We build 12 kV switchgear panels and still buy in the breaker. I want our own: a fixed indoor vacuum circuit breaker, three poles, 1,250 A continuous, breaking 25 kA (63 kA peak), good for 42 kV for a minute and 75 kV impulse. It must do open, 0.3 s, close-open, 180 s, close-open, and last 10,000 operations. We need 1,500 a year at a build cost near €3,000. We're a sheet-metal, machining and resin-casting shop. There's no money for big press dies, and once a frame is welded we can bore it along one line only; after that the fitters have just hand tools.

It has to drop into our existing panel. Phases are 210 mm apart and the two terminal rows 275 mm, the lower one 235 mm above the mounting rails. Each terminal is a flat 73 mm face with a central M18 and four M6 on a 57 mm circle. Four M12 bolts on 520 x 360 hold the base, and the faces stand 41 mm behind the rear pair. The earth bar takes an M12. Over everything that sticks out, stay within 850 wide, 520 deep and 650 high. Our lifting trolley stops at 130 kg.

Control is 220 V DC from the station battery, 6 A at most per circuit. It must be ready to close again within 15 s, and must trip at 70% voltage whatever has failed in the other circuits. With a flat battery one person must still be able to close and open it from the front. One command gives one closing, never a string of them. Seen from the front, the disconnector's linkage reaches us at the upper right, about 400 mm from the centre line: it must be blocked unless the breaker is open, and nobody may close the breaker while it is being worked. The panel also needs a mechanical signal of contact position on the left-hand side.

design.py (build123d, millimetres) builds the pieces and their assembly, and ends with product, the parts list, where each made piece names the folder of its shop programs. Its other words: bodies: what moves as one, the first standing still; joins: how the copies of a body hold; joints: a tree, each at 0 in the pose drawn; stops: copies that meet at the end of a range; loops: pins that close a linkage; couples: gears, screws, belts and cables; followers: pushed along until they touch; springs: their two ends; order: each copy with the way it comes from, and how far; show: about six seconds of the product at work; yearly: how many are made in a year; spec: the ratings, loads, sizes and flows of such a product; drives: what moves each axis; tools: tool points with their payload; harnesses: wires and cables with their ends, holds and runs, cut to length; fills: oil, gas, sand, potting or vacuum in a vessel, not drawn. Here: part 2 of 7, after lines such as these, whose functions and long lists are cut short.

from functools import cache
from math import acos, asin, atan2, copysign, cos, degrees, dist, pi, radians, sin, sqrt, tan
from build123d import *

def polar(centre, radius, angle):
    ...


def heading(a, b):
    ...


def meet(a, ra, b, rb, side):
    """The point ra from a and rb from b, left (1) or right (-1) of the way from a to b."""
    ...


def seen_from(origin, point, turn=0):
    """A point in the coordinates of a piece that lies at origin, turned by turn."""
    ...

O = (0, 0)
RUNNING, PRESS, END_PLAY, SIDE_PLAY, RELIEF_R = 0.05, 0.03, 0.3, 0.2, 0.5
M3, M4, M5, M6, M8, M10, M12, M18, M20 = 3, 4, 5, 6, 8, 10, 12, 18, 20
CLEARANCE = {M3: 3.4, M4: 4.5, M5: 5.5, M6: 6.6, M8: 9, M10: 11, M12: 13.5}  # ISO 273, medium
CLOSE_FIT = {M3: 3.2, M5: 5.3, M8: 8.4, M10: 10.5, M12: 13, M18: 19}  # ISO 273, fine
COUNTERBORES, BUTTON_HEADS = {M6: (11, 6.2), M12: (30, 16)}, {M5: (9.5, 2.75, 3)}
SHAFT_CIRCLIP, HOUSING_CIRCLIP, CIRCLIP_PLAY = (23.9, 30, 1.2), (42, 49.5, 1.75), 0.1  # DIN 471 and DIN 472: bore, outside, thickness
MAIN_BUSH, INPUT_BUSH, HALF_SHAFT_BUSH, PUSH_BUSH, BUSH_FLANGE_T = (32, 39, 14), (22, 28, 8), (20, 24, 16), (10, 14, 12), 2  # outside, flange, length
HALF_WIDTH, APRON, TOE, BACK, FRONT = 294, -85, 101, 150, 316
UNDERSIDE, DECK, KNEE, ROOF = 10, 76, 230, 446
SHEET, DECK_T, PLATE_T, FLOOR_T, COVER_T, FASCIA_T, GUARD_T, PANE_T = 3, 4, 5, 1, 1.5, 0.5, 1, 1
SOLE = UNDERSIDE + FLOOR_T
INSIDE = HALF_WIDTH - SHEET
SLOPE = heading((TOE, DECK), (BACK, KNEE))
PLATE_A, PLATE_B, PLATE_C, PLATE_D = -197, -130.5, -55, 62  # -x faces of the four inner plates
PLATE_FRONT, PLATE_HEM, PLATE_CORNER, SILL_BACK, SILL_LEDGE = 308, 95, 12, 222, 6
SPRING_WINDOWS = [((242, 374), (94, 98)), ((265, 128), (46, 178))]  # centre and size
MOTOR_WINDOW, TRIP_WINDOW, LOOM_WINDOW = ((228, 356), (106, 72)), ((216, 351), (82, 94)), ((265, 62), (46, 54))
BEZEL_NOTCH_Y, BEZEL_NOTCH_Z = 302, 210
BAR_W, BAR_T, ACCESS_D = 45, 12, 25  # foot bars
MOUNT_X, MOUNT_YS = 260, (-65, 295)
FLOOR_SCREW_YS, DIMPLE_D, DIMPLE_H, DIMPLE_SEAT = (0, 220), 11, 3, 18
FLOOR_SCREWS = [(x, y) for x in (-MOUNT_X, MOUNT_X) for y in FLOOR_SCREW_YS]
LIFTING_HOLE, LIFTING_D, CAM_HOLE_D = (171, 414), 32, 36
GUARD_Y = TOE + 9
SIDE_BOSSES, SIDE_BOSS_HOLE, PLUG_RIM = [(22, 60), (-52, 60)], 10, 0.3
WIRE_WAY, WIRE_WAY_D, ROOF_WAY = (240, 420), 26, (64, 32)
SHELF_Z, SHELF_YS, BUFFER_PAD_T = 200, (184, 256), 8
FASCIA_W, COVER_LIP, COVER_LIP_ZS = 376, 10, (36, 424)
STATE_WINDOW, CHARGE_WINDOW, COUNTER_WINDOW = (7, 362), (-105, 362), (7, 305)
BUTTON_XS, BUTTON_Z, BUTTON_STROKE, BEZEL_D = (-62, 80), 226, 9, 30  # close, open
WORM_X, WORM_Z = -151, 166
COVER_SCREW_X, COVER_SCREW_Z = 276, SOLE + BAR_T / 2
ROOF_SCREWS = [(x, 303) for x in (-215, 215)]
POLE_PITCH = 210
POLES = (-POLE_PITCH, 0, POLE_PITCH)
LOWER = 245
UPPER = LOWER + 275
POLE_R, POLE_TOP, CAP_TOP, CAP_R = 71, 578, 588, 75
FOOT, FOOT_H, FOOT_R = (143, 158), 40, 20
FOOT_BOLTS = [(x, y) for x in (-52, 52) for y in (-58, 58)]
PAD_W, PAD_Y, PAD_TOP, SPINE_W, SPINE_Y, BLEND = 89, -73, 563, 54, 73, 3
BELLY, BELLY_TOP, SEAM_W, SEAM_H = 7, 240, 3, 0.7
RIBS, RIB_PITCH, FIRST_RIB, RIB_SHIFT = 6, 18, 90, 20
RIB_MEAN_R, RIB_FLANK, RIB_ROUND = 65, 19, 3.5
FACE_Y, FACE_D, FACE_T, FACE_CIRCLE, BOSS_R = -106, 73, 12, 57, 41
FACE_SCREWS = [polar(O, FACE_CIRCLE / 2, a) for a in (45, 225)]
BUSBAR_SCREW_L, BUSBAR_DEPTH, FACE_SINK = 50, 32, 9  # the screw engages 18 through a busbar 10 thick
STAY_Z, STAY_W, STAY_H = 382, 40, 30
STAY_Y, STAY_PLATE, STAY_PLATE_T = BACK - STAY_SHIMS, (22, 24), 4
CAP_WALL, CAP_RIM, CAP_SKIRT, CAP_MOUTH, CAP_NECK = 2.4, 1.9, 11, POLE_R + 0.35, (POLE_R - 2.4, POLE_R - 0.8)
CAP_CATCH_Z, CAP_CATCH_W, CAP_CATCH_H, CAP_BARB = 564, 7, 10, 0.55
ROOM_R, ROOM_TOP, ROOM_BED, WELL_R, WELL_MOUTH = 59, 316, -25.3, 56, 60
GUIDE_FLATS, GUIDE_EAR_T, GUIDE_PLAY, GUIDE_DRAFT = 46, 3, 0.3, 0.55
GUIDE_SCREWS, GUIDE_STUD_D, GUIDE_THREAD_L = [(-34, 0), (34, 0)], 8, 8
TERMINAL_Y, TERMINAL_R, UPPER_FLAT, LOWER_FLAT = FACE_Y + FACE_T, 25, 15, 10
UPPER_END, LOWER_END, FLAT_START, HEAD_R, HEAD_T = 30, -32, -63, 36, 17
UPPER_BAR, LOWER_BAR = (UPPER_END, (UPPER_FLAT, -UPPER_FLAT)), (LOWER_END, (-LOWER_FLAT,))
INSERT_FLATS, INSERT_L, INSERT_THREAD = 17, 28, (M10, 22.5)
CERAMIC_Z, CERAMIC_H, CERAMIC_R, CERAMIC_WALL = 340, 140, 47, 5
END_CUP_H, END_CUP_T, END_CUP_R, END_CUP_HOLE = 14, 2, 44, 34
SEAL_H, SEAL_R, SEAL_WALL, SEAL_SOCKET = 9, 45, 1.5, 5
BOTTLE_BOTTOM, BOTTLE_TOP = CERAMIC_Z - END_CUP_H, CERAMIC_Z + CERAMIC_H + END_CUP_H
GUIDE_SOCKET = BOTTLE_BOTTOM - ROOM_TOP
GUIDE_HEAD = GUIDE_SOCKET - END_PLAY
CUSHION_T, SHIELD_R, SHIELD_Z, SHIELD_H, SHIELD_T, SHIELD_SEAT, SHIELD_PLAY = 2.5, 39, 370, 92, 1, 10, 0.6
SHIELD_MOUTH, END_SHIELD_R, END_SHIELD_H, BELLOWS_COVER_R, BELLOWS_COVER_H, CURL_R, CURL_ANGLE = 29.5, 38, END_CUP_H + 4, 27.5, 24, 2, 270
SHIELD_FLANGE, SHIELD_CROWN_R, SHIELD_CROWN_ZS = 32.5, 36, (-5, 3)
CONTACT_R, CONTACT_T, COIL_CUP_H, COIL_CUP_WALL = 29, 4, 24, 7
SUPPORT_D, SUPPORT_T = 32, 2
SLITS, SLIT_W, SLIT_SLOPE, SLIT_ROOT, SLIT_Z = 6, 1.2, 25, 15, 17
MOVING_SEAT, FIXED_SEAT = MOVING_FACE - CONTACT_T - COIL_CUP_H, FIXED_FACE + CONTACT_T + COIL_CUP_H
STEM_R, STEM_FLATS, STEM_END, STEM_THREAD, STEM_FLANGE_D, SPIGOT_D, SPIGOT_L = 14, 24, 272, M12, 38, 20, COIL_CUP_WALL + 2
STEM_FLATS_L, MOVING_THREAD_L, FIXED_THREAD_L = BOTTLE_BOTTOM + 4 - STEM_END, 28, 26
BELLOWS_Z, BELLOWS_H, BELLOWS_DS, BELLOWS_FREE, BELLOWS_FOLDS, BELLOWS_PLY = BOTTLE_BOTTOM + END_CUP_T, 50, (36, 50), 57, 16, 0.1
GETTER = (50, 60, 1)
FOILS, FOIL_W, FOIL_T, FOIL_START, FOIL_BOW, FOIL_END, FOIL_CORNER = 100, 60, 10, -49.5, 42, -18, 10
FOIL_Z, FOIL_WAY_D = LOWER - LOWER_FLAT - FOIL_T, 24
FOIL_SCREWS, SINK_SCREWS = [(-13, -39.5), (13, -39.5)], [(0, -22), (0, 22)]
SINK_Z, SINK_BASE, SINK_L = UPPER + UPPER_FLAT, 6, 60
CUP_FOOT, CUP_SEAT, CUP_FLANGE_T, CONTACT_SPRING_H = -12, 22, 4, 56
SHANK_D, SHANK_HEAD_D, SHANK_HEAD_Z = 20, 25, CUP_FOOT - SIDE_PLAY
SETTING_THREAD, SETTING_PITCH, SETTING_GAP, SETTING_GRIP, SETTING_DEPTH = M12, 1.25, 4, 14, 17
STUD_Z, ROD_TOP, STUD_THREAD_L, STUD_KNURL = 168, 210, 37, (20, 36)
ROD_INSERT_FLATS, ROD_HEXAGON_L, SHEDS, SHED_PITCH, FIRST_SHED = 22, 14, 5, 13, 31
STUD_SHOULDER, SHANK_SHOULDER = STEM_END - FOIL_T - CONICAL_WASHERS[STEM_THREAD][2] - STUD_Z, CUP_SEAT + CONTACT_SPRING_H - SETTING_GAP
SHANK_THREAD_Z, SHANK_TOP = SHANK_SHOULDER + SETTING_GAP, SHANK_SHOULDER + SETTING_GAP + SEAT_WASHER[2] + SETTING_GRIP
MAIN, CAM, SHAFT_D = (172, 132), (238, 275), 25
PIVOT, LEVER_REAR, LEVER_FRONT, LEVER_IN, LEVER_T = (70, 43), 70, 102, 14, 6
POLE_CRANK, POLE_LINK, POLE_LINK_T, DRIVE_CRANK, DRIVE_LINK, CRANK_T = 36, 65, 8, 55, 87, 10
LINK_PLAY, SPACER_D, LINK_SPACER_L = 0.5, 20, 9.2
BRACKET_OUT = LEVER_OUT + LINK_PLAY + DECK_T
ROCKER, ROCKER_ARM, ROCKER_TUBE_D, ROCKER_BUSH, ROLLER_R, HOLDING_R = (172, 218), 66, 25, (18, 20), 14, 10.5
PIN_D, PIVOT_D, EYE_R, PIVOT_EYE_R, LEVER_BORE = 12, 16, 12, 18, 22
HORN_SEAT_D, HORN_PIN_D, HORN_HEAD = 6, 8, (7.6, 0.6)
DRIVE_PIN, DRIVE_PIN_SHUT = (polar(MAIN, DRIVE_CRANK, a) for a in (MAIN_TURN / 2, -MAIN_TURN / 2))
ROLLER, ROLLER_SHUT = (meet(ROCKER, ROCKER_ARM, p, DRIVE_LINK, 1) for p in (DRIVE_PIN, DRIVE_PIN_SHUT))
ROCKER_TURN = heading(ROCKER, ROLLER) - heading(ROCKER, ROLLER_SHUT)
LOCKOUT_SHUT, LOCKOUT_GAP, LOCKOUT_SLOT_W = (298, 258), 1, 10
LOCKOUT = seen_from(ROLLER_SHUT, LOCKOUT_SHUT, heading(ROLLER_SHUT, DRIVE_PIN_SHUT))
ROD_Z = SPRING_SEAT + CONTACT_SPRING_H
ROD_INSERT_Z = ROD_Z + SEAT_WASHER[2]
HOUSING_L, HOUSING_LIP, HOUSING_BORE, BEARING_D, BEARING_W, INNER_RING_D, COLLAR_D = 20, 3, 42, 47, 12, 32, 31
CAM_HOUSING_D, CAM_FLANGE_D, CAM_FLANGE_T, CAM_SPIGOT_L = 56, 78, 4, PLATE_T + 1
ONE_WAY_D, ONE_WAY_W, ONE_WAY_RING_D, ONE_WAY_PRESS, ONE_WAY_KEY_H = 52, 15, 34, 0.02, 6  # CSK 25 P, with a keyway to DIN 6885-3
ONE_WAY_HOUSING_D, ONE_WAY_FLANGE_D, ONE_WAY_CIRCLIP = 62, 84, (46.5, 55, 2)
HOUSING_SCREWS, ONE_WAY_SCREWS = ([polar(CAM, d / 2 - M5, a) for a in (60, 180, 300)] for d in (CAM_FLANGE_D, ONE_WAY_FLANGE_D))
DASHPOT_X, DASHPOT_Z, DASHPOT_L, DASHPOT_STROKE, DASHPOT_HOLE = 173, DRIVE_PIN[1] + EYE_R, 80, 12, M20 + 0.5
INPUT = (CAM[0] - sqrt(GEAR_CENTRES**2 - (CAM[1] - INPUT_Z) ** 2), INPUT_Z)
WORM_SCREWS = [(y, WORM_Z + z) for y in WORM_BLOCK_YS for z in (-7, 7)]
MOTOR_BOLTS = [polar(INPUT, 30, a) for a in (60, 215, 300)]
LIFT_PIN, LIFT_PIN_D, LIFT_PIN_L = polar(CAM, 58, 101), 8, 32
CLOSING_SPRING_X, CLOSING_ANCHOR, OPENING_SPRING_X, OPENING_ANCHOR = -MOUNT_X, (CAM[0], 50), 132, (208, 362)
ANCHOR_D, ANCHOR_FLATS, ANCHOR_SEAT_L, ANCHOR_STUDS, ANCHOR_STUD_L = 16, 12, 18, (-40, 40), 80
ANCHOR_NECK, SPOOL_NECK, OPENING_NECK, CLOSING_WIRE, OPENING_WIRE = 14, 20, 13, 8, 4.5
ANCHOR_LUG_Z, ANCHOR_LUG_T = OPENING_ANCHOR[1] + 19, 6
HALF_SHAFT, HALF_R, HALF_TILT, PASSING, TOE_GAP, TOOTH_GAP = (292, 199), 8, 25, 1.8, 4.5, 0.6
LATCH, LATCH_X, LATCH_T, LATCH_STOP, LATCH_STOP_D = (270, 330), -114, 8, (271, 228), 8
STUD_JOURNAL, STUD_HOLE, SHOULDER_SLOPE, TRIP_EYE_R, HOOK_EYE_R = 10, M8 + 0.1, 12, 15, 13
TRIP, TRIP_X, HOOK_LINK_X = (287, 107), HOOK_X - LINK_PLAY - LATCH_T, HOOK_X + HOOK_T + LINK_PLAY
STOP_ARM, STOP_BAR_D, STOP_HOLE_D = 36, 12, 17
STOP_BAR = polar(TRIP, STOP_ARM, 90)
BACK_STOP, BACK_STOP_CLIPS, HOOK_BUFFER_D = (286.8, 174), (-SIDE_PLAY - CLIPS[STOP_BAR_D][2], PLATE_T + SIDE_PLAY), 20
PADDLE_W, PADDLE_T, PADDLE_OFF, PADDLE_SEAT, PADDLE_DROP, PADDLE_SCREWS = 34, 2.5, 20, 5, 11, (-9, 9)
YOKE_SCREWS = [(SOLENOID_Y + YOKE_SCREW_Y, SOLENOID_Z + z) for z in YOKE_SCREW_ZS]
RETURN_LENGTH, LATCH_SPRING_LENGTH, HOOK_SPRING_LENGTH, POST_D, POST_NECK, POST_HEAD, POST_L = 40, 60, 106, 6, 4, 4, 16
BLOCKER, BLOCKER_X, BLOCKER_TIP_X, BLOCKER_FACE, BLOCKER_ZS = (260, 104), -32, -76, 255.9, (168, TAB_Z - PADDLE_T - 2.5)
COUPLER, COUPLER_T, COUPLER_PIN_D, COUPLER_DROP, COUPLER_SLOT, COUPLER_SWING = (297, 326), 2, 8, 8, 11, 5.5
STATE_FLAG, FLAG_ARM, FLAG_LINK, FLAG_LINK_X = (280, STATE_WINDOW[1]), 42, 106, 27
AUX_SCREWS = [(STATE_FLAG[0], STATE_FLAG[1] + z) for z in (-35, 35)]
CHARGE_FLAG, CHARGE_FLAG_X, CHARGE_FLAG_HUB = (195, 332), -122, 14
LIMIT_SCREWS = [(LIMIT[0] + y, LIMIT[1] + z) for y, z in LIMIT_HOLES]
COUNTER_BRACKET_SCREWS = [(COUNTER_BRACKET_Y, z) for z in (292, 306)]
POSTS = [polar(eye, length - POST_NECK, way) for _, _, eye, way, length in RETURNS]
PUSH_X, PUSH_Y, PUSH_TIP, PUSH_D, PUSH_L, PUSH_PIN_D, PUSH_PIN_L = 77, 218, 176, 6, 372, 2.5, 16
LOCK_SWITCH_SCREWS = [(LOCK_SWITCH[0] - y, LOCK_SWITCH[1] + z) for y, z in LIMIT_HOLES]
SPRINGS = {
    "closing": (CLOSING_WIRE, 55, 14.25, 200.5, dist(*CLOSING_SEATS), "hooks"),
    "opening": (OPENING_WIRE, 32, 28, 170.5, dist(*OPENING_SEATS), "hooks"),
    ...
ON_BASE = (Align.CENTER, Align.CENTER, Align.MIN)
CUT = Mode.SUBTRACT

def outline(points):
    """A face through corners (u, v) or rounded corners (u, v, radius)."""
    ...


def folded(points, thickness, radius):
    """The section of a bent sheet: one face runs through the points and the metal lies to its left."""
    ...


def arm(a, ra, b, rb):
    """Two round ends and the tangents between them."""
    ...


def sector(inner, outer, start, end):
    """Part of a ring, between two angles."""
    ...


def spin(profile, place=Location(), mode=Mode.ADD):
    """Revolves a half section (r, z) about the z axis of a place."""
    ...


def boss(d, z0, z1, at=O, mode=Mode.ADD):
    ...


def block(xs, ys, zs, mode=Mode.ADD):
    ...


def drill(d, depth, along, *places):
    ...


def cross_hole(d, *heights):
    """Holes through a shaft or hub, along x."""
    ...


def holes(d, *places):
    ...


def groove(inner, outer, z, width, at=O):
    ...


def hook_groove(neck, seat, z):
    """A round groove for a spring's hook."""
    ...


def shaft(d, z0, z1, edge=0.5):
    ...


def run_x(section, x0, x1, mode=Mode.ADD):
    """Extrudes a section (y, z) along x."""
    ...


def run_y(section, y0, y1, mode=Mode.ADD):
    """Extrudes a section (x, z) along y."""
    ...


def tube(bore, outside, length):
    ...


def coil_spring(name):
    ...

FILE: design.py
def make_foot_bar():
    """Tapped M12 for the mounting bolts and M8 for the closing spring's studs, and spot-faced for the floor plate's dimples.
    It has a way for the socket under the pole bolt beside the lever bracket; turned over, it serves the other side."""
    up, thread_l = (0, 0, 1), 14
    with BuildPart() as part:
        block((INSIDE - BAR_W - MOUNT_X, INSIDE - MOUNT_X), (APRON + DECK_T, FRONT), (-BAR_T / 2, BAR_T / 2))
        drill(M12, BAR_T, up, *((0, y, -BAR_T / 2) for y in MOUNT_YS))
        drill(M8, BAR_T, up, *((0, CLOSING_ANCHOR[0] + y, -BAR_T / 2) for y in ANCHOR_STUDS))
        with Locations(*(Pos(0, y) * Rot(0, turn, 0) * Pos(0, 0, BAR_T / 2) for y in FLOOR_SCREW_YS for turn in (0, 180))):
            CounterBoreHole(M5 / 2, DIMPLE_SEAT / 2, DIMPLE_H)
        drill(M5, thread_l, (0, -1, 0), (COVER_SCREW_X - MOUNT_X, FRONT, 0))
        drill(ACCESS_D, BAR_T, up, (POLE_PITCH + FOOT_BOLTS[-1][0] - MOUNT_X, FOOT_BOLTS[-1][1], -BAR_T / 2))
    return part.part


def make_sill():
    lip = 22
    with BuildPart() as part:
        run_x(folded([(SILL_BACK - SILL_LEDGE, SOLE), (FRONT, SOLE), (FRONT, SOLE + lip)], SHEET, SHEET), BAR_W - INSIDE, INSIDE - BAR_W)
    return part.part


def inner_plate(bores, windows=(), front_edge=(), hem=PLATE_HEM, slots=()):
    """A partition that follows the back wall down to its hem and stands on the sill."""
    wall = lambda z: BACK + SHEET / sin(radians(SLOPE)) - (KNEE - z) / tan(radians(SLOPE))
    back, top, knee, snipe = BACK + SHEET, ROOF - SHEET, KNEE - SHEET * tan(radians(45 - SLOPE / 2)), 2 * SHEET
    with BuildPart() as part:
        with BuildSketch():
            add(outline([(SILL_BACK, SOLE + SHEET), (PLATE_FRONT, SOLE + SHEET), *front_edge, (PLATE_FRONT, top), (back + snipe, top), (back, top - snipe), (back, knee),
                         (wall(hem), hem), (SILL_BACK, hem, PLATE_CORNER)]))
            for centre, size in windows:
                with Locations(centre):
                    RectangleRounded(*size, PLATE_CORNER, mode=CUT)
            for d, *places in bores:
                holes(d, *places)
            for slot in slots:
                add(slot, mode=CUT)
        extrude(amount=PLATE_T)
    return part.part


def make_spring_plate():
    return inner_plate([(CAM_HOUSING_D, CAM), (M5, *HOUSING_SCREWS), (INPUT_BUSH[0], INPUT)], SPRING_WINDOWS, hem=168)


def lockout_slot():
    """The way of the lockout pin's tip, which leans on its front edge."""
    spare, behind, path = 3, (LOCKOUT_SLOT_W - HORN_PIN_D) / 2 - LINK_PLAY, []
    for turn in (-spare, ROCKER_TURN / 2, ROCKER_TURN + spare):
        roller_at = polar(ROCKER, ROCKER_ARM, heading(ROCKER, ROLLER) - turn)
        y, z = polar(roller_at, dist(O, LOCKOUT), heading(roller_at, meet(MAIN, DRIVE_CRANK, roller_at, DRIVE_LINK, -1)) + heading(O, LOCKOUT))
        path.append((y - behind, z))
    with BuildSketch() as sketch:
        SlotArc(Edge.make_three_point_arc(*path), LOCKOUT_SLOT_W)
    return sketch.sketch


def make_gear_plate():
    """It has no window, so that no finger gets from the motor's bay to the gears."""
    shaft_way, bulge, (low, high), ramp = 34, PLATE_FRONT + 4, (248, 310), 10
    return inner_plate([(shaft_way, CAM, MAIN), (INPUT_BUSH[0], INPUT), (HALF_SHAFT_BUSH[0], HALF_SHAFT), (CLEARANCE[M5], *WORM_SCREWS), (STUD_HOLE, LATCH, CHARGE_FLAG),
                        (LATCH_STOP_D, LATCH_STOP), (LIFT_PIN_D, LIFT_PIN), (POST_D, *POSTS[2:4]), (M4, *LIMIT_SCREWS)],
                       front_edge=[(PLATE_FRONT, low - ramp), (bulge, low, ramp), (bulge, high, ramp), (PLATE_FRONT, high + ramp)], slots=[lockout_slot()])


def linkage_plate(bores, window, notch, slots=()):
    """One of the two plates that carry rocker, trip latch and solenoids; its front edge is notched for a button's bezel."""
    shared = [(WIRE_WAY_D, WIRE_WAY), (MAIN_BUSH[0], MAIN), (PIVOT_D, ROCKER, TRIP), (STOP_BAR_D, STOP_BAR, BACK_STOP), (HALF_SHAFT_BUSH[0], HALF_SHAFT), (CLEARANCE[M4], *YOKE_SCREWS)]
    return inner_plate(shared + bores, [window, LOOM_WINDOW], [(PLATE_FRONT, BEZEL_NOTCH_Z), (BEZEL_NOTCH_Y, BEZEL_NOTCH_Z + 3, 4), *notch], slots=slots)


def make_motor_plate():
    """The upper part of its notch lets the lockout pin through; the blocking lever's blade bears on the sill of its slot."""
    floor, low, high = 290, 250, 308
    back, front, sill, lintel = BLOCKER_FACE - PADDLE_T - 2, BLOCKER_FACE + 13, BLOCKER_ZS[0] - END_PLAY, BLOCKER_ZS[1] + 1.5
    return linkage_plate([(ONE_WAY_HOUSING_D, CAM), (M5, *ONE_WAY_SCREWS), (CLEARANCE[M6], *MOTOR_BOLTS), (POST_D, POSTS[0], POSTS[5], POSTS[7]), (STUD_HOLE, BLOCKER), (COUPLER_PIN_D, COUPLER)], MOTOR_WINDOW,
                         [(BEZEL_NOTCH_Y, low - 4), (floor, low, 5), (floor, high, 5), (PLATE_FRONT, high)],
                         [outline([(back, sill, 1), (front, sill, 1), (front, lintel, 1), (back, lintel, 1)])])


def make_trip_plate():
    spindle_way, pin_way, notch_top = 10, 20, 242
    return linkage_plate([(POST_D, POSTS[1], POSTS[4]), (spindle_way, STATE_FLAG), (M5, *AUX_SCREWS), (M4, *COUNTER_BRACKET_SCREWS, *LOCK_SWITCH_SCREWS), (pin_way, ROLLER)],
                         TRIP_WINDOW, [(BEZEL_NOTCH_Y, notch_top - 3, 4), (PLATE_FRONT, notch_top)])


def make_gear_guard():
    """Shuts the bays of closing spring and gears off from the slotted base; the pole levers pass through it."""
    height, gap, under_deck, slot_w, slot_top = 92, 1, 6, LEVER_T + 3, DECK - 10
    with BuildPart() as part:
        extrude(Plane.XY.offset(SOLE + gap) * folded([(-INSIDE, GUARD_Y), (PLATE_B, GUARD_Y), (PLATE_B, SILL_BACK - SILL_LEDGE - gap)], GUARD_T, GUARD_T), height, dir=(0, 0, 1))
        block((-INSIDE, PLATE_B), (GUARD_Y, GUARD_Y + under_deck), (DECK - DECK_T, KNEE), CUT)
        block((-INSIDE, BAR_W + gap - INSIDE), (GUARD_Y, GUARD_Y + GUARD_T), (0, SOLE + BAR_T + gap), CUT)
        with BuildSketch(Plane.XZ.offset(-GUARD_Y)):
            with Locations(*((POLES[0] + side * (LEVER_IN + LEVER_T / 2), 0) for side in (-1, 1))):
                RectangleRounded(slot_w, 2 * slot_top, 2)
        extrude(amount=-GUARD_T, mode=CUT)
    return part.part


def make_lifting_guard():
    """Boxes a lifting hole in, so that neither crane hook nor finger reaches spring or board."""
    room = 4
    front, low = LIFTING_HOLE[0] + LIFTING_D / 2 + room, LIFTING_HOLE[1] - LIFTING_D / 2 - GUARD_T
    with BuildPart() as part:
        run_x(folded([(BACK + SHEET, low), (front, low), (front, ROOF - SHEET - room)], GUARD_T, GUARD_T), 0, INSIDE + PLATE_A)
    return part.part


def make_hole_cover():
    """Black film, stuck behind a cheek's hole once the camshaft is in."""
    lap = 6
    with BuildPart() as part:
        boss(CAM_HOLE_D + 2 * lap, 0, FASCIA_T)
    return part.part


def make_lever_bracket():
    half, top, foot, length = BRACKET_OUT, DECK - DECK_T - PIVOT[1], -20, 48
    with BuildPart() as part:
        run_y(folded([(half, foot), (half, top), (-half, top), (-half, foot)], DECK_T, DECK_T), -length / 2, length / 2)
        cross_hole(PIVOT_D, 0)
    return part.part


def make_buffer_shelf():
    """Carries the dashpot and guides the push rod."""
    (back, front), flange, spring_way = SHELF_YS, 25, 42
    with BuildPart() as part:
        run_x(folded([(back, flange), (back, 0), (front, 0), (front, flange)], DECK_T, DECK_T), PLATE_D + PLATE_T, INSIDE)
        boss(spring_way, 0, DECK_T, (OPENING_SPRING_X, (back + front) / 2), CUT)
        boss(DASHPOT_HOLE, 0, DECK_T, (DASHPOT_X, DRIVE_PIN[0]), CUT)
        boss(PUSH_BUSH[0], 0, DECK_T, (PUSH_X, PUSH_Y), CUT)
    return part.part


def make_buffer_pad():
    """Leads the dashpot's blow to the flanges of its shelf."""
    (back, front), width = SHELF_YS, 38
    with BuildPart() as part:
        with BuildSketch():
            with Locations((0, (back + front) / 2 - DRIVE_PIN[0])):
                RectangleRounded(width, front - back - 4 * DECK_T, 3)
            holes(DASHPOT_HOLE, O)
        extrude(amount=BUFFER_PAD_T)
    return part.part


def bearing_housing(outside, d=BEARING_D, width=BEARING_W, clip=HOUSING_CIRCLIP):
    """Seat of a ball bearing with a DIN 472 groove."""
    bore, seat, lead, length, (_, ring, ring_t) = (d - BEARING_D + HOUSING_BORE) / 2, d / 2, 1.5, outside[-1][1], clip
    with BuildPart() as part:
        spin([(bore, 0), *outside, (seat + lead, length), (seat, length - lead), (seat, HOUSING_LIP), (bore, HOUSING_LIP)])
        groove(d - 1, ring, HOUSING_LIP + width, ring_t + CIRCLIP_PLAY)
    return part.part


def make_bearing_housing():
    outside = 29
    return bearing_housing([(outside, 0), (outside, HOUSING_L)])


def flanged_housing(body_d, flange_d, screws, length, *bearing):
    """Its spigot sits in a plate, and three screws hold its flange."""
    body, flange, face, lead = (body_d - RUNNING) / 2, flange_d / 2, CAM_SPIGOT_L + CAM_FLANGE_T, 0.5
    with BuildPart() as part:
        add(bearing_housing([(body - lead, 0), (body, lead), (body, CAM_SPIGOT_L), (flange, CAM_SPIGOT_L), (flange, face), (body, face), (body, length)], *bearing))
        drill(CLEARANCE[M5], CAM_FLANGE_T, (0, 0, 1), *((*seen_from(CAM, p), CAM_SPIGOT_L) for p in screws))
    return part.part


def make_camshaft_housing():
    return flanged_housing(CAM_HOUSING_D, CAM_FLANGE_D, HOUSING_SCREWS, HOUSING_L)


def make_one_way_housing():
    """Holds the camshaft's one-way bearing. What a closing leaves over swings the crank 50 to 80 degrees past dead centre and goes back into the spring;
    the sprags take hold as the shaft comes to rest, with 39 N m at most, so that no recoil reaches pawl, gears or clutches."""
    return flanged_housing(ONE_WAY_HOUSING_D, ONE_WAY_FLANGE_D, ONE_WAY_SCREWS, HOUSING_L + ONE_WAY_W - BEARING_W, ONE_WAY_D - ONE_WAY_PRESS, ONE_WAY_W, ONE_WAY_CIRCLIP)


def make_spring_anchor():
    """Two nuts draw it down its studs: they stretch the closing spring from slack, and set the closing speed."""
    end, seat = ANCHOR_STUDS[1] + ANCHOR_SEAT_L / 2, SPRINGS["closing"][0] / 2
    with BuildPart() as part:
        shaft(ANCHOR_D, -end, end, 1)
        hook_groove(ANCHOR_NECK, seat, 0)
        with Locations(*((side * ANCHOR_FLATS, 0, z) for side in (-1, 1) for z in ANCHOR_STUDS)):
            Box(ANCHOR_FLATS, ANCHOR_D, ANCHOR_SEAT_L, mode=CUT)
        cross_hole(CLOSE_FIT[M8], *ANCHOR_STUDS)
    return part.part


def make_anchor_lug():
    """An angle between back wall and roof. The nuts of the eye bolt in it stretch the opening spring from slack, and set the opening speed."""
    half, front, top, relief = 15, OPENING_ANCHOR[0] + 27, ROOF - SHEET - ANCHOR_LUG_Z, 14
    with BuildPart() as part:
        run_x(folded([(BACK + SHEET, 0), (front, 0), (front, top)], ANCHOR_LUG_T, ANCHOR_LUG_T), -half, half)
        boss(CLEARANCE[M8], 0, ANCHOR_LUG_T, (0, OPENING_ANCHOR[0]), CUT)
        drill(relief, ANCHOR_LUG_T, (0, -1, 0), (0, front, top))  # clears the hood's clinch nut
    return part.part


def make_floor_plate():
    """Its screws lie sunk in dimples, so that it sits flat on the panel's rails."""
    with BuildPart() as part:
        block((-HALF_WIDTH, HALF_WIDTH), (APRON, FRONT), (0, FLOOR_T))
        for z, mode in ((FLOOR_T, Mode.ADD), (0, CUT)):
            with Locations(*((*place, z) for place in FLOOR_SCREWS)):
                Cone(DIMPLE_D / 2 + DIMPLE_H, DIMPLE_D / 2, DIMPLE_H, align=ON_BASE, mode=mode)
        drill(CLEARANCE[M5], FLOOR_T, (0, 0, 1), *((*place, DIMPLE_H) for place in FLOOR_SCREWS))
        drill(CLEARANCE[M12], FLOOR_T, (0, 0, 1), *((x, y, 0) for x in (-MOUNT_X, MOUNT_X) for y in MOUNT_YS))
    return part.part


def panel_openings(play):
    flag_size, counter_size = (32, 21), (29, 16)
    with BuildSketch() as sketch:
        with Locations(STATE_WINDOW, CHARGE_WINDOW):
            RectangleRounded(*flag_size, 2)
        with Locations(COUNTER_WINDOW):
            RectangleRounded(*counter_size, 2)
        with Locations(*((x, BUTTON_Z) for x in BUTTON_XS), (WORM_X, WORM_Z)):
            Circle(BEZEL_D / 2 + play)
    return sketch.sketch


def make_front_cover():
    face, (low, high), top_lip, relief = FRONT + COVER_T, COVER_LIP_ZS, 24, 2 * COVER_T + 1
    lips = folded([(HALF_WIDTH, face - COVER_LIP), (HALF_WIDTH, face), (-HALF_WIDTH, face), (-HALF_WIDTH, face - COVER_LIP)], COVER_T, COVER_T)
    with BuildPart() as part:
        run_x(folded([(face, UNDERSIDE), (face, ROOF + COVER_T), (face - top_lip, ROOF + COVER_T)], COVER_T, COVER_T), -HALF_WIDTH, HALF_WIDTH)
        for side in (-1, 1):
            block((side * HALF_WIDTH, side * (HALF_WIDTH - relief)), (FRONT, face), (low - COVER_T, high + COVER_T), CUT)
        extrude(Plane.XY.offset(low) * lips, high - low)
        run_y(panel_openings(play=0.1), FRONT, face, CUT)
        drill(CLEARANCE[M5], COVER_T, (0, 1, 0), *((x, FRONT, COVER_SCREW_Z) for x in (-COVER_SCREW_X, COVER_SCREW_X)))
        drill(CLEARANCE[M5], COVER_T, (0, 0, 1), *((*p, ROOF) for p in ROOF_SCREWS))
    return part.part


def make_fascia():
    margin = 2
    with BuildPart() as part:
        with BuildSketch():
            with Locations((0, (UNDERSIDE + ROOF) / 2)):
                RectangleRounded(FASCIA_W, ROOF - UNDERSIDE - 2 * margin, margin)
            add(panel_openings(play=0.7), mode=CUT)
        extrude(amount=FASCIA_T)
    return part.part


def make_window_pane():
    width, height = 44, 33
    with BuildPart() as part:
        with BuildSketch():
            RectangleRounded(width, height, 3)
        extrude(amount=PANE_T)
    return part.part


def make_shaft_plug():
    """Its bead snaps behind the cheek, into the mouth of the bearing housing."""
    r, tip, wall, skirt_t, bead, flange, dish, sunk = BEARING_D / 2 + 0.4, -SHEET - 1.8, 1.5, 1.2, 0.5, 3, 5, 2
    with BuildPart() as part:
        spin([(0, -sunk), (r - dish, -sunk, 0.8), (r - dish + 1, 0, 0.6), (r - skirt_t, 0, 0.4), (r - skirt_t + 0.1, tip), (r - skirt_t / 2, tip), (r + bead, -SHEET - 0.3), (r + bead, -SHEET),
              (r, -SHEET), (r, 0), (r + flange + 0.1, PLUG_RIM), (r + flange, wall, 1), (r - dish, wall, 1), (r - dish - 1, wall - sunk, 0.8), (0, wall - sunk)])
    return part.part


# Poles


@cache
def terminal_blank(end, flats):
    """A forged copper bar along y, with a head for the face plate and flats at the given heights; its inner end is drafted both ways."""
    draft, ramp = 7, 4
    rim, ridge = TERMINAL_R + 1, end + TERMINAL_R * tan(radians(draft))
    length = ridge + 1 - TERMINAL_Y
    with BuildPart() as part:
        spin([(0, 0), (HEAD_R, 0), (HEAD_R, HEAD_T, BLEND), (TERMINAL_R, HEAD_T + ramp, BLEND), (TERMINAL_R, length), (0, length)], Pos(0, TERMINAL_Y) * Rot(-90, 0, 0))
        run_x(outline([(end, -rim), (ridge, 0, 30), (end, rim), (ridge + 2, rim), (ridge + 2, -rim)]), -rim, rim, CUT)
        fillet([edge for edge in part.edges() if edge.center().Y > end and edge.geom_type != GeomType.LINE], BLEND)
        for z in flats:
            side = copysign(rim, z)
            run_x(outline([(FLAT_START - ramp, side), (FLAT_START, z, ramp), (ridge + 1, z), (ridge + 1, side)]), -TERMINAL_R, TERMINAL_R, CUT)
    return part.part


def terminal_threads():
    drill(M18, BUSBAR_DEPTH, (0, 1, 0), (0, TERMINAL_Y, 0))
    drill(M6, 2 * M6, (0, 1, 0), *((x, TERMINAL_Y, z) for x, z in FACE_SCREWS))


def counterbored(d):
    CounterBoreHole(CLEARANCE[d] / 2, COUNTERBORES[d][0] / 2, COUNTERBORES[d][1])


def make_upper_terminal():
    with BuildPart() as part:
        add(terminal_blank(*UPPER_BAR))
        terminal_threads()
        with Locations((0, 0, UPPER_FLAT)):
            counterbored(STEM_THREAD)
        drill(M6, 2.5 * M6, (0, 0, -1), *((*p, UPPER_FLAT) for p in SINK_SCREWS))
    return part.part


def make_lower_terminal():
    with BuildPart() as part:
        add(terminal_blank(*LOWER_BAR))
        terminal_threads()
        drill(M8, 2 * M8, (0, 0, 1), *((*p, -LOWER_FLAT) for p in FOIL_SCREWS))
    return part.part


def make_face_plate():
    """The silvered face that the busbar lies on, with four M6 holes round the central screw."""
    with BuildPart() as part:
        shaft(FACE_D, 0, FACE_T, 1)
        with Locations((0, 0, FACE_T)):
            Hole(CLOSE_FIT[M18] / 2)
            with PolarLocations(FACE_CIRCLE / 2, 4):
                CounterSinkHole(M6 / 2, FACE_SINK / 2, counter_sink_angle=90)
            with Locations(*FACE_SCREWS):
                counterbored(M6)
    return part.part


@cache
def insert_blank():
    neck, neck_z, neck_l = 15, 10, 5
    with BuildPart() as part:
        with BuildSketch():
            RegularPolygon(INSERT_FLATS / 2, 6, major_radius=False)
        extrude(amount=INSERT_L)
        groove(neck, 2 * INSERT_FLATS, neck_z, neck_l)
    return part.part


def make_stay_plate():
    """Bridges the slot in the back wall under the stay bolt's conical washer."""
    with BuildPart() as part:
        with BuildSketch():
            RectangleRounded(*STAY_PLATE, 3)
            holes(CLOSE_FIT[M10], O)
        extrude(amount=STAY_PLATE_T)
    return part.part


def make_pole_insert():
    with BuildPart() as part:
        add(insert_blank())
        drill(*INSERT_THREAD, (0, 0, 1), (0, 0, 0))
    return part.part


def rib_section():
    """Six rounded sheds, about an axis that lies toward the terminals so that they fade into the sides."""
    swing, points = RIB_PITCH / 4 / tan(radians(RIB_FLANK)), []
    crest, root = RIB_MEAN_R + swing, RIB_MEAN_R - swing
    for k in range(RIBS):
        z = FIRST_RIB + k * RIB_PITCH
        points += [(crest, z, RIB_ROUND), (root, z + RIB_PITCH / 2, RIB_ROUND * (k < RIBS - 1))]
    return outline([(0, FIRST_RIB - RIB_PITCH / 2), (root, FIRST_RIB - RIB_PITCH / 2), *points, (0, points[-1][1])])


def rounded_pad(width, depth, y, z0, z1, corner, edge):
    with BuildPart() as part:
        with BuildSketch(Plane.XY.offset(z0)):
            with Locations((0, y)):
                RectangleRounded(width, depth, corner)
        extrude(amount=z1 - z0)
        fillet(part.edges().group_by(Axis.Z)[-1], edge)
    return part.part


def stay_lug():
    low, high, root, draft, slope = STAY_Z - STAY_H / 2, STAY_Z + STAY_H / 2, POLE_R - 10, 1.5, 41
    drop, rise = ((STAY_Y - root) * tan(radians(angle)) for angle in (draft, slope))
    with BuildPart() as part:
        run_x(outline([(root, low - drop), (STAY_Y, low), (STAY_Y, high), (root, high + rise)]), -STAY_W / 2, STAY_W / 2)
        fillet([e for e in part.edges() if e.length > STAY_W and root + 1 < e.center().Y < STAY_Y - 1], 6)
    return part.part


def guide_section(flats):
    corner = 5
    return outline([(*polar(O, flats / sqrt(3), a), corner) for a in range(0, 360, 60)])


def rod_room():
    """The core of the room for rod and foil link, with the socket for the stem guide. The bed of the lower terminal covers its tip and runs up to the ceiling,
    so that the core draws straight down."""
    seat, mouth, top, vault, draft = LOWER - LOWER_FLAT, ROOM_R + 1.5, ROOM_R - 0.5, 10, 1
    with BuildPart() as part:
        spin([(0, DECK), (mouth, DECK), (top, ROOM_TOP, vault), (0, ROOM_TOP)], Rot(0, 0, 90))
        extrude(Plane.XY.offset(ROOM_TOP) * guide_section(GUIDE_FLATS + GUIDE_PLAY), GUIDE_SOCKET, taper=GUIDE_DRAFT)
        run_x(outline([(-POLE_R, seat), (ROOM_BED, seat), (ROOM_BED + draft, ROOM_TOP), (-POLE_R, ROOM_TOP)]), -POLE_R, POLE_R, CUT)
    return part.part


def insert_places():
    return [*(Pos(*p, DECK) for p in FOOT_BOLTS), Pos(0, STAY_Y, STAY_Z) * Rot(90, 0, 0)]


def bottle_blank():
    """The outside of the interrupter in its cushion."""
    sleeve, low, high = CERAMIC_R + CUSHION_T, CERAMIC_Z - SEAL_H, CERAMIC_Z + CERAMIC_H + SEAL_H
    with BuildPart() as part:
        spin([(0, BOTTLE_BOTTOM), (END_CUP_R, BOTTLE_BOTTOM, 2 + END_CUP_T), (END_CUP_R, low), (sleeve, low), (sleeve, high), (END_CUP_R, high),
              (END_CUP_R, BOTTLE_TOP, 2 + END_CUP_T), (0, BOTTLE_TOP)])
        boss(STEM_FLANGE_D, BOTTLE_TOP, UPPER - UPPER_FLAT)
        for place in GUIDE_SCREWS:
            boss(GUIDE_STUD_D, ROOM_TOP, BOTTLE_BOTTOM, place)
    return part.part

def make_pole_body():
    """Filled epoxy, cast round interrupter, terminals and inserts; heights count from the floor."""
    face, pad, belly, barb = -FACE_Y - 1, -PAD_Y, POLE_R - 0.5, CAP_MOUTH + CAP_BARB
    spine_t, pad_t, flare = 20, 40, BOSS_R + BLEND
    spine = rounded_pad(SPINE_W, spine_t, SPINE_Y - spine_t / 2, DECK, PAD_TOP, corner=4, edge=3)
    foot = rounded_pad(*FOOT, 0, DECK, DECK + FOOT_H, corner=FOOT_R, edge=5)
    front = rounded_pad(PAD_W, pad_t, PAD_Y + pad_t / 2, FIRST_RIB + (RIBS - 1) * RIB_PITCH, PAD_TOP, corner=5, edge=4)
    seam = [(POLE_R - SEAM_H, -SEAM_W), (POLE_R + SEAM_H, 0), (POLE_R - SEAM_H, SEAM_W)]
    catch = [(POLE_R - 1, 0), (barb, 0), (barb, 2), (POLE_R - 0.2, CAP_CATCH_H), (POLE_R - 1, CAP_CATCH_H)]
    with BuildPart() as part:
        spin([(0, DECK), (POLE_R, DECK), (POLE_R, POLE_TOP, 1), (0, POLE_TOP)], Rot(0, 0, 90))
        spin([(0, DECK), (belly, DECK), (belly, BELLY_TOP - 3, 6), (belly - 10, BELLY_TOP + 4), (0, BELLY_TOP + 4)], Pos(0, -BELLY) * Rot(0, 0, 90))
        for feature, radius in ((spine, BLEND), (stay_lug(), BLEND - 0.5), (foot, BLEND), (front, BLEND)):
            add(feature)
            fillet(part.edges(Select.NEW).filter_by_position(Axis.Z, DECK + 1, POLE_TOP), radius)
        spin(rib_section(), Pos(0, -RIB_SHIFT) * Rot(0, 0, 90))
        for z in (LOWER, UPPER):
            spin([(0, WELL_MOUTH), (flare, WELL_MOUTH), (flare, pad - 1), (BOSS_R + 0.5, pad + BLEND, 6), (BOSS_R, face, 2), (0, face)], Pos(0, 0, z) * Rot(90, 0, 0))
        for side in (-1, 1):  # the mould's seam, and above it the catch that the cap snaps over
            extrude(Plane.XY.offset(DECK) * outline([(side * x, y) for x, y in seam]), CAP_CATCH_Z - DECK, dir=(0, 0, 1))
            run_y(outline([(side * x, CAP_CATCH_Z + z) for x, z in catch]), -CAP_CATCH_W / 2, CAP_CATCH_W / 2)
        # The rod's room, the well of the heat sink and what is cast in
        add(rod_room(), mode=CUT)
        spin([(0, SINK_Z), (WELL_R, SINK_Z, 4), (WELL_MOUTH, POLE_TOP), (0, POLE_TOP)], mode=CUT)
        add(bottle_blank(), mode=CUT)
        add(Pos(0, 0, UPPER) * terminal_blank(*UPPER_BAR), mode=CUT)
        add(Pos(0, 0, LOWER) * terminal_blank(*LOWER_BAR), mode=CUT)
        add([place * insert_blank() for place in insert_places()], mode=CUT)
        drill(FACE_D + 0.6, FACE_T, (0, -1, 0), (0, TERMINAL_Y, LOWER), (0, TERMINAL_Y, UPPER))
    return part.part


def cap_room():
    ceiling, neck = CAP_TOP - POLE_TOP - CAP_WALL, CAP_NECK[0]
    with BuildPart() as part:
        spin([(0, -CAP_SKIRT), (CAP_MOUTH, -CAP_SKIRT), (CAP_MOUTH - 0.2, 0, 0.7), (neck, 0), (neck - 0.1, ceiling, 0.6), (0, ceiling)], Rot(0, 0, 90))
    return part.part


def make_pole_cap():
    top, skirt, shoulder, vents, vent_root = CAP_TOP - POLE_TOP, CAP_MOUTH + CAP_WALL, 1.5, ((5, 62), (-5, -40)), 20
    tab_half, tab_drop, tab_t, window = 8, 18, 2.7, (CAP_CATCH_W + 2, CAP_CATCH_H + 0.4)
    with BuildPart() as part:
        spin([(0, top), (CAP_R - 0.1, top, 1), (CAP_R, top - CAP_RIM), (CAP_NECK[1], top - CAP_RIM - 0.2, 0.6), (CAP_NECK[1], shoulder, 0.6), (skirt - 0.2, shoulder - 0.3, 1),
              (skirt, -CAP_SKIRT), (0, -CAP_SKIRT)], Rot(0, 0, 90))
        add(cap_room(), mode=CUT)
        for side in (-1, 1):
            for near, far in vents:
                vent = outline([(side * vent_root, 1.3 * near), (side * CAP_R, near), (side * CAP_R, 1.04 * far), (side * vent_root, far)])
                extrude(Plane.XY.offset(shoulder) * vent, top - CAP_WALL - shoulder, dir=(0, 0, 1), mode=CUT)
            run_x(outline([(-tab_half, 0), (-tab_half, -tab_drop, 4), (tab_half, -tab_drop, 4), (tab_half, 0)]), *sorted((side * CAP_MOUTH, side * (CAP_MOUTH + tab_t))))
        with BuildSketch(Plane.YZ):
            with Locations((0, CAP_CATCH_Z + CAP_CATCH_H / 2 - POLE_TOP)):
                RectangleRounded(*window, 1)
        extrude(amount=CAP_R, both=True, mode=CUT)
    return part.part


def make_heat_sink():
    half, height, pitch, root, tip = 42, 36, 10, 1.8, 1
    places = [k * pitch for k in range(4, -5, -1) if k]
    fins = [corner for x in places for corner in ((x + root, SINK_BASE, 2.5), (x + tip, height, 0.9), (x - tip, height, 0.9), (x - root, SINK_BASE, 2.5))]
    with BuildPart() as part:
        run_y(outline([(-half, 0, 1), (half, 0, 1), *fins[1:-1]]), -SINK_L / 2, SINK_L / 2)
        drill(CLEARANCE[M6], SINK_BASE, (0, 0, 1), *((*p, 0) for p in SINK_SCREWS))
    return part.part


# Vacuum interrupter


def make_envelope():
    bore, low, high, ramp = CERAMIC_R - CERAMIC_WALL, (CERAMIC_H - SHIELD_SEAT) / 2, (CERAMIC_H + SHIELD_SEAT) / 2, 3
    with BuildPart() as part:
        spin([(bore, 0), (CERAMIC_R, 0), (CERAMIC_R, CERAMIC_H), (bore, CERAMIC_H), (bore, high + ramp, 3), (SHIELD_R, high), (SHIELD_R, low), (bore, low - ramp, 3)])
    return part.part


def make_seal_ring():
    """Soft copper, brazed on edge to the ceramic; it yields as the steel cup in its socket shrinks after brazing."""
    with BuildPart() as part:
        add(tube(2 * (SEAL_R - SEAL_WALL), 2 * SEAL_R, SEAL_H))
        boss(2 * (END_CUP_R + RUNNING), SEAL_H - SEAL_SOCKET, SEAL_H, mode=CUT)
    return part.part


def make_end_cup():
    """z = 0 is the end of the ceramic."""
    with BuildPart() as part:
        spin(folded([(END_CUP_R, SEAL_H - SEAL_SOCKET), (END_CUP_R, END_CUP_H), (END_CUP_HOLE / 2, END_CUP_H)], END_CUP_T, 2))
    return part.part


def curl(centre, start):
    """A rolled rim, which hides the sheet's edge from the field; it stays open, to be pumped out."""
    spin(Pos(*centre) * sector(CURL_R - SHIELD_T, CURL_R, start, start + CURL_ANGLE).face())


def make_vapour_shield():
    """Soft copper. Its bead rests on the upper slope of the ceramic's ridge and is brazed there; inside the ridge it has room to grow in the furnace.
    Half of the 75 kV impulse gives 11 kV/mm at most on the lower rim, 6.9 from the bellows cover."""
    r, bead, bead_h = SHIELD_R - SHIELD_PLAY, 3, 16
    foot = CERAMIC_Z + (CERAMIC_H + SHIELD_SEAT) / 2 - SHIELD_PLAY - SHIELD_Z
    with BuildPart() as part:
        spin(folded([(r, CURL_R), (r, foot), (r + bead, foot + bead), (r, foot + bead_h), (r, SHIELD_H), (SHIELD_FLANGE, SHIELD_H)], SHIELD_T, 1.5))
        curl((r - CURL_R, CURL_R), 90)
    return part.part


def make_shield_crown():
    """The vapour shield's rounded mouth: its spigot drops into the flange and hides the sheet's edge, and its lip is brazed on."""
    (bottom, top), spigot = SHIELD_CROWN_ZS, SHIELD_FLANGE - RUNNING
    with BuildPart() as part:
        spin([(SHIELD_MOUTH, bottom, CURL_R), (spigot, bottom, 0.8), (spigot, 0), (SHIELD_CROWN_R, 0), (SHIELD_CROWN_R, top, CURL_R), (SHIELD_MOUTH, top, CURL_R)])
    return part.part


def make_end_shield():
    """Screens the braze between seal ring and ceramic from the field."""
    bore = GETTER[1] + 1
    with BuildPart() as part:
        spin(folded([(bore / 2, 0), (END_SHIELD_R, 0), (END_SHIELD_R, END_SHIELD_H - CURL_R)], SHIELD_T, 3))
        curl((END_SHIELD_R - CURL_R, END_SHIELD_H - CURL_R), 0)
    return part.part


def make_bellows_cover():
    with BuildPart() as part:
        spin(folded([(BELLOWS_COVER_R, CURL_R - BELLOWS_COVER_H), (BELLOWS_COVER_R, SHIELD_T), (STEM_R + RUNNING, SHIELD_T)], SHIELD_T, 1.5))
        curl((BELLOWS_COVER_R - SHIELD_T + CURL_R, CURL_R - BELLOWS_COVER_H), 180)
    return part.part


def make_bellows():
    return tube(*BELLOWS_DS, BELLOWS_H)


def make_fixed_stem():
    cup, top, stem, collar_l = BOTTLE_TOP - FIXED_SEAT, UPPER - UPPER_FLAT - FIXED_SEAT, 30, 5
    with BuildPart() as part:
        shaft(SPIGOT_D - RUNNING, -SPIGOT_L, 1)
        boss(stem, 0, cup - collar_l)
        shaft(END_CUP_HOLE - 0.1, cup - collar_l, cup + 2, 1)
        boss(STEM_FLANGE_D, cup, top)
        boss(STEM_THREAD, top - FIXED_THREAD_L, top, mode=CUT)
    return part.part


def make_moving_stem():
    collar, collar_d, top = BELLOWS_Z + BELLOWS_H + SHIELD_T - STEM_END, 35, MOVING_SEAT - STEM_END
    with BuildPart() as part:
        shaft(2 * STEM_R, 0, collar + 1)
        boss(collar_d, collar, top)
        shaft(SPIGOT_D - RUNNING, top - 1, top + SPIGOT_L)
        boss(STEM_THREAD, 0, MOVING_THREAD_L, mode=CUT)
        for side in (-1, 1):  # flats that keep the bellows from twisting
            block((side * STEM_FLATS / 2, side * collar_d), (-STEM_R, STEM_R), (0, STEM_FLATS_L), CUT)
    return part.part


def contact_cup_blank():
    inside = CONTACT_R - COIL_CUP_WALL
    with BuildPart() as part:
        spin([(SPIGOT_D / 2, 0), (CONTACT_R, 0, 3), (CONTACT_R, COIL_CUP_H), (inside, COIL_CUP_H), (inside, COIL_CUP_WALL), (SPIGOT_D / 2, COIL_CUP_WALL)])
    return part.part


def make_contact_cup():
    """Six slanted slits, each over 90 degrees of the wall, overlap so that all the current goes round it: 5.7 mT a kA of axial field in the open gap, at 3.1 A/mm2."""
    with BuildPart() as part:
        add(contact_cup_blank())
        with PolarLocations(SLIT_ROOT, SLITS):
            with Locations(Pos(0, 0, SLIT_Z) * Rot(SLIT_SLOPE, 0, 0)):
                Box(CONTACT_R, 3 * CONTACT_R, SLIT_W, align=(Align.MIN, Align.CENTER, Align.CENTER), mode=CUT)
    return part.part


def make_contact_support():
    """A spool between cup and contact; the room inside it is pumped out through the cross hole."""
    height, vent = COIL_CUP_H - COIL_CUP_WALL, 3
    with BuildPart() as part:
        add(tube(SPIGOT_D, SUPPORT_D, height))
        groove(SPIGOT_D + 2 * SUPPORT_T, SUPPORT_D + 1, SUPPORT_T, height - 2 * SUPPORT_T)
        cross_hole(vent, height / 2)
    return part.part


def make_contact():
    slot_at, slot_turn, slot_size = CONTACT_R - 8, 36, (20, 2)
    with BuildPart() as part:
        spin([(0, 0), (CONTACT_R, 0), (CONTACT_R, CONTACT_T, 2), (0, CONTACT_T)])
        with BuildSketch():  # slots against eddy currents, in line with the cup's slits
            with PolarLocations(slot_at, SLITS, start_angle=slot_turn):
                SlotOverall(*slot_size)
        extrude(amount=CONTACT_T, mode=CUT)
    return part.part


def make_cushion():
    with BuildPart() as part:
        add(tube(2 * SEAL_R, 2 * (CERAMIC_R + CUSHION_T), CERAMIC_H + 2 * SEAL_H))
        boss(2 * CERAMIC_R, SEAL_H, SEAL_H + CERAMIC_H, mode=CUT)
    return part.part


def make_stem_guide():
    """Two screws hold its ears to the studs of the lower end cup. Its hexagon is keyed in the pole's resin, and holds the stem's flats with 0.3 of play:
    it takes the 40 N m that tighten the rod, and the bellows none."""
    top, sleeve, bore, flats, wall, (ear_root, ear_r) = 34, (END_CUP_HOLE - GUIDE_PLAY) / 2, STEM_R + GUIDE_PLAY / 2, STEM_FLATS + GUIDE_PLAY, 3, (18, 7)
    with BuildSketch() as hub:
        Circle(bore + wall)
        Rectangle(flats + 2 * wall, GUIDE_FLATS, mode=Mode.INTERSECT)
    with BuildPart() as part:
        with BuildSketch():
            add([guide_section(GUIDE_FLATS), *(arm(O, ear_root, place, ear_r) for place in GUIDE_SCREWS)])
            holes(CLEARANCE[M5], *GUIDE_SCREWS)
        extrude(amount=-GUIDE_EAR_T)
        extrude(guide_section(GUIDE_FLATS), GUIDE_HEAD, taper=GUIDE_DRAFT)
        with BuildSketch(Plane.XY.offset(GUIDE_HEAD)):
            Circle(bore)
            Rectangle(flats, GUIDE_FLATS, mode=Mode.INTERSECT)
        extrude(amount=-GUIDE_HEAD - GUIDE_EAR_T, taper=-GUIDE_DRAFT, mode=CUT)
        with BuildSketch(Plane.XY.offset(-GUIDE_EAR_T)):
            add(guide_section(GUIDE_FLATS - 2 * wall))
            add(hub.sketch, mode=CUT)
            with PolarLocations(0, 3, angular_range=180):  # ribs, behind the corners of the stem's flats
                Rectangle(wall, GUIDE_FLATS, mode=CUT)
        extrude(amount=GUIDE_HEAD + GUIDE_EAR_T - wall, taper=2 * GUIDE_DRAFT, mode=CUT)
        spin([(bore, GUIDE_HEAD), (sleeve, GUIDE_HEAD), (sleeve - 0.4, top, 1), (bore + 0.22, top)])
    return part.part


# From the moving stem down to the main shaft


def make_flexible_link():
    """A hundred copper foils, press-welded at both ends and loose between; the rod's stud passes through the lower leg."""
    height = STEM_END - FOIL_Z
    with BuildPart() as part:
        run_x(folded([(FOIL_START, 0), (FOIL_BOW, 0), (FOIL_BOW, height), (FOIL_END, height)], FOIL_T, height / 2 - FOIL_T), -FOIL_W / 2, FOIL_W / 2)
        fillet(part.edges().filter_by(Axis.Z).group_by(Axis.Y)[0], FOIL_CORNER)
        boss(FOIL_WAY_D, 0, FOIL_T, mode=CUT)
        boss(CLOSE_FIT[STEM_THREAD], height - FOIL_T, height, mode=CUT)
        drill(CLEARANCE[M8], FOIL_T, (0, 0, 1), *((*p, 0) for p in FOIL_SCREWS))
    return part.part


@cache
def make_rod_stud():
    """Clamps the foil link to the moving stem through a conical washer; the resin keys into its neck and a knurl."""
    r, neck, (low, high) = 11, 8, (9, 17)
    with BuildPart() as part:
        spin([(0, 0), (r, 0, 4), (r, low), (neck, low), (neck, high), (r, high), (r, STUD_SHOULDER), (0, STUD_SHOULDER)])
        shaft(STEM_THREAD, STUD_SHOULDER - 2, STUD_SHOULDER + STUD_THREAD_L, 1.2)
    return part.part


@cache
def rod_insert_blank():
    head, neck, neck_l, length = ROD_INSERT_FLATS / 2 - 0.5, 8.5, 5, 26
    with BuildPart() as part:
        with BuildSketch():
            RegularPolygon(ROD_INSERT_FLATS / 2, 6, major_radius=False)
        extrude(amount=ROD_HEXAGON_L)
        spin([(0, ROD_HEXAGON_L), (neck, ROD_HEXAGON_L), (neck, ROD_HEXAGON_L + neck_l), (head, ROD_HEXAGON_L + neck_l), (head, length, 4), (0, length)])
    return part.part


def make_rod_insert():
    """Half of its hexagon stands out of the resin, for the socket that tightens the rod into the moving stem."""
    with BuildPart() as part:
        add(rod_insert_blank())
        boss(SETTING_THREAD, 0, SETTING_DEPTH, mode=CUT)
    return part.part


def make_rod_shank():
    """Screwed in with a bar through its slot, it preloads the contact spring and sets the wipe, 0.6 a half turn; its thread is only ever pulled.
    The lever's pin then keeps it from turning, and lies at the foot of the slot until the contacts meet."""
    head_t, half, slot_top = 4, PIN_D / 2 + LINK_PLAY, 23
    with BuildPart() as part:
        boss(SHANK_HEAD_D, SHANK_HEAD_Z - head_t, SHANK_HEAD_Z)
        shaft(SHANK_D - RUNNING, SHANK_HEAD_Z - 1, SHANK_SHOULDER, 1)
        shaft(SETTING_THREAD, 0, SHANK_TOP, 1)
        run_x(outline([(-half, -PIN_D / 2, 5), (half, -PIN_D / 2, 5), (half, slot_top, 5), (-half, slot_top, 5)]), -SHANK_D, SHANK_D, CUT)
    return part.part


def make_insulating_rod():
    """Five sheds, and a skirt over the earthed insert and spring. Closed, the top shed stays 6 under the foil screws: twice the contacts' wear."""
    core, shed, skirt, skirt_t, hem = 18, 34, 22, 5, -32
    roof, top, sheds = ROD_INSERT_Z + ROD_HEXAGON_L / 2 - ROD_Z, ROD_TOP - ROD_Z, []
    for k in range(SHEDS):
        z = FIRST_SHED + k * SHED_PITCH
        sheds += [(core, z - 3.5, 2), (shed, z - 1.6, 1.4), (shed, z + 1.6, 1.4), (core, z + 3.5, 2)]
    with BuildPart() as part:
        spin([(0, roof), (skirt, roof, 3), (skirt + 1, hem, 1.5), (skirt + skirt_t, hem, 1.5), (skirt + skirt_t + 1, roof + 7, 4), (core, roof + 11, 2), *sheds, (core, top, 2), (0, top)])
        add(Pos(0, 0, ROD_INSERT_Z - ROD_Z) * rod_insert_blank(), mode=CUT)
        add(Pos(0, 0, STUD_Z - ROD_Z) * make_rod_stud(), mode=CUT)
    return part.part


def make_contact_spring():
    """1500 N open and 2400 N closed."""
    return coil_spring("contact")


def cup_fork():
    r, half, mouth = PIN_D / 2, PIN_D / 2 + LINK_PLAY, CUP_FOOT - 1
    return outline([(-half, mouth), (half, mouth), (half, r, r), (-half, r, r)])
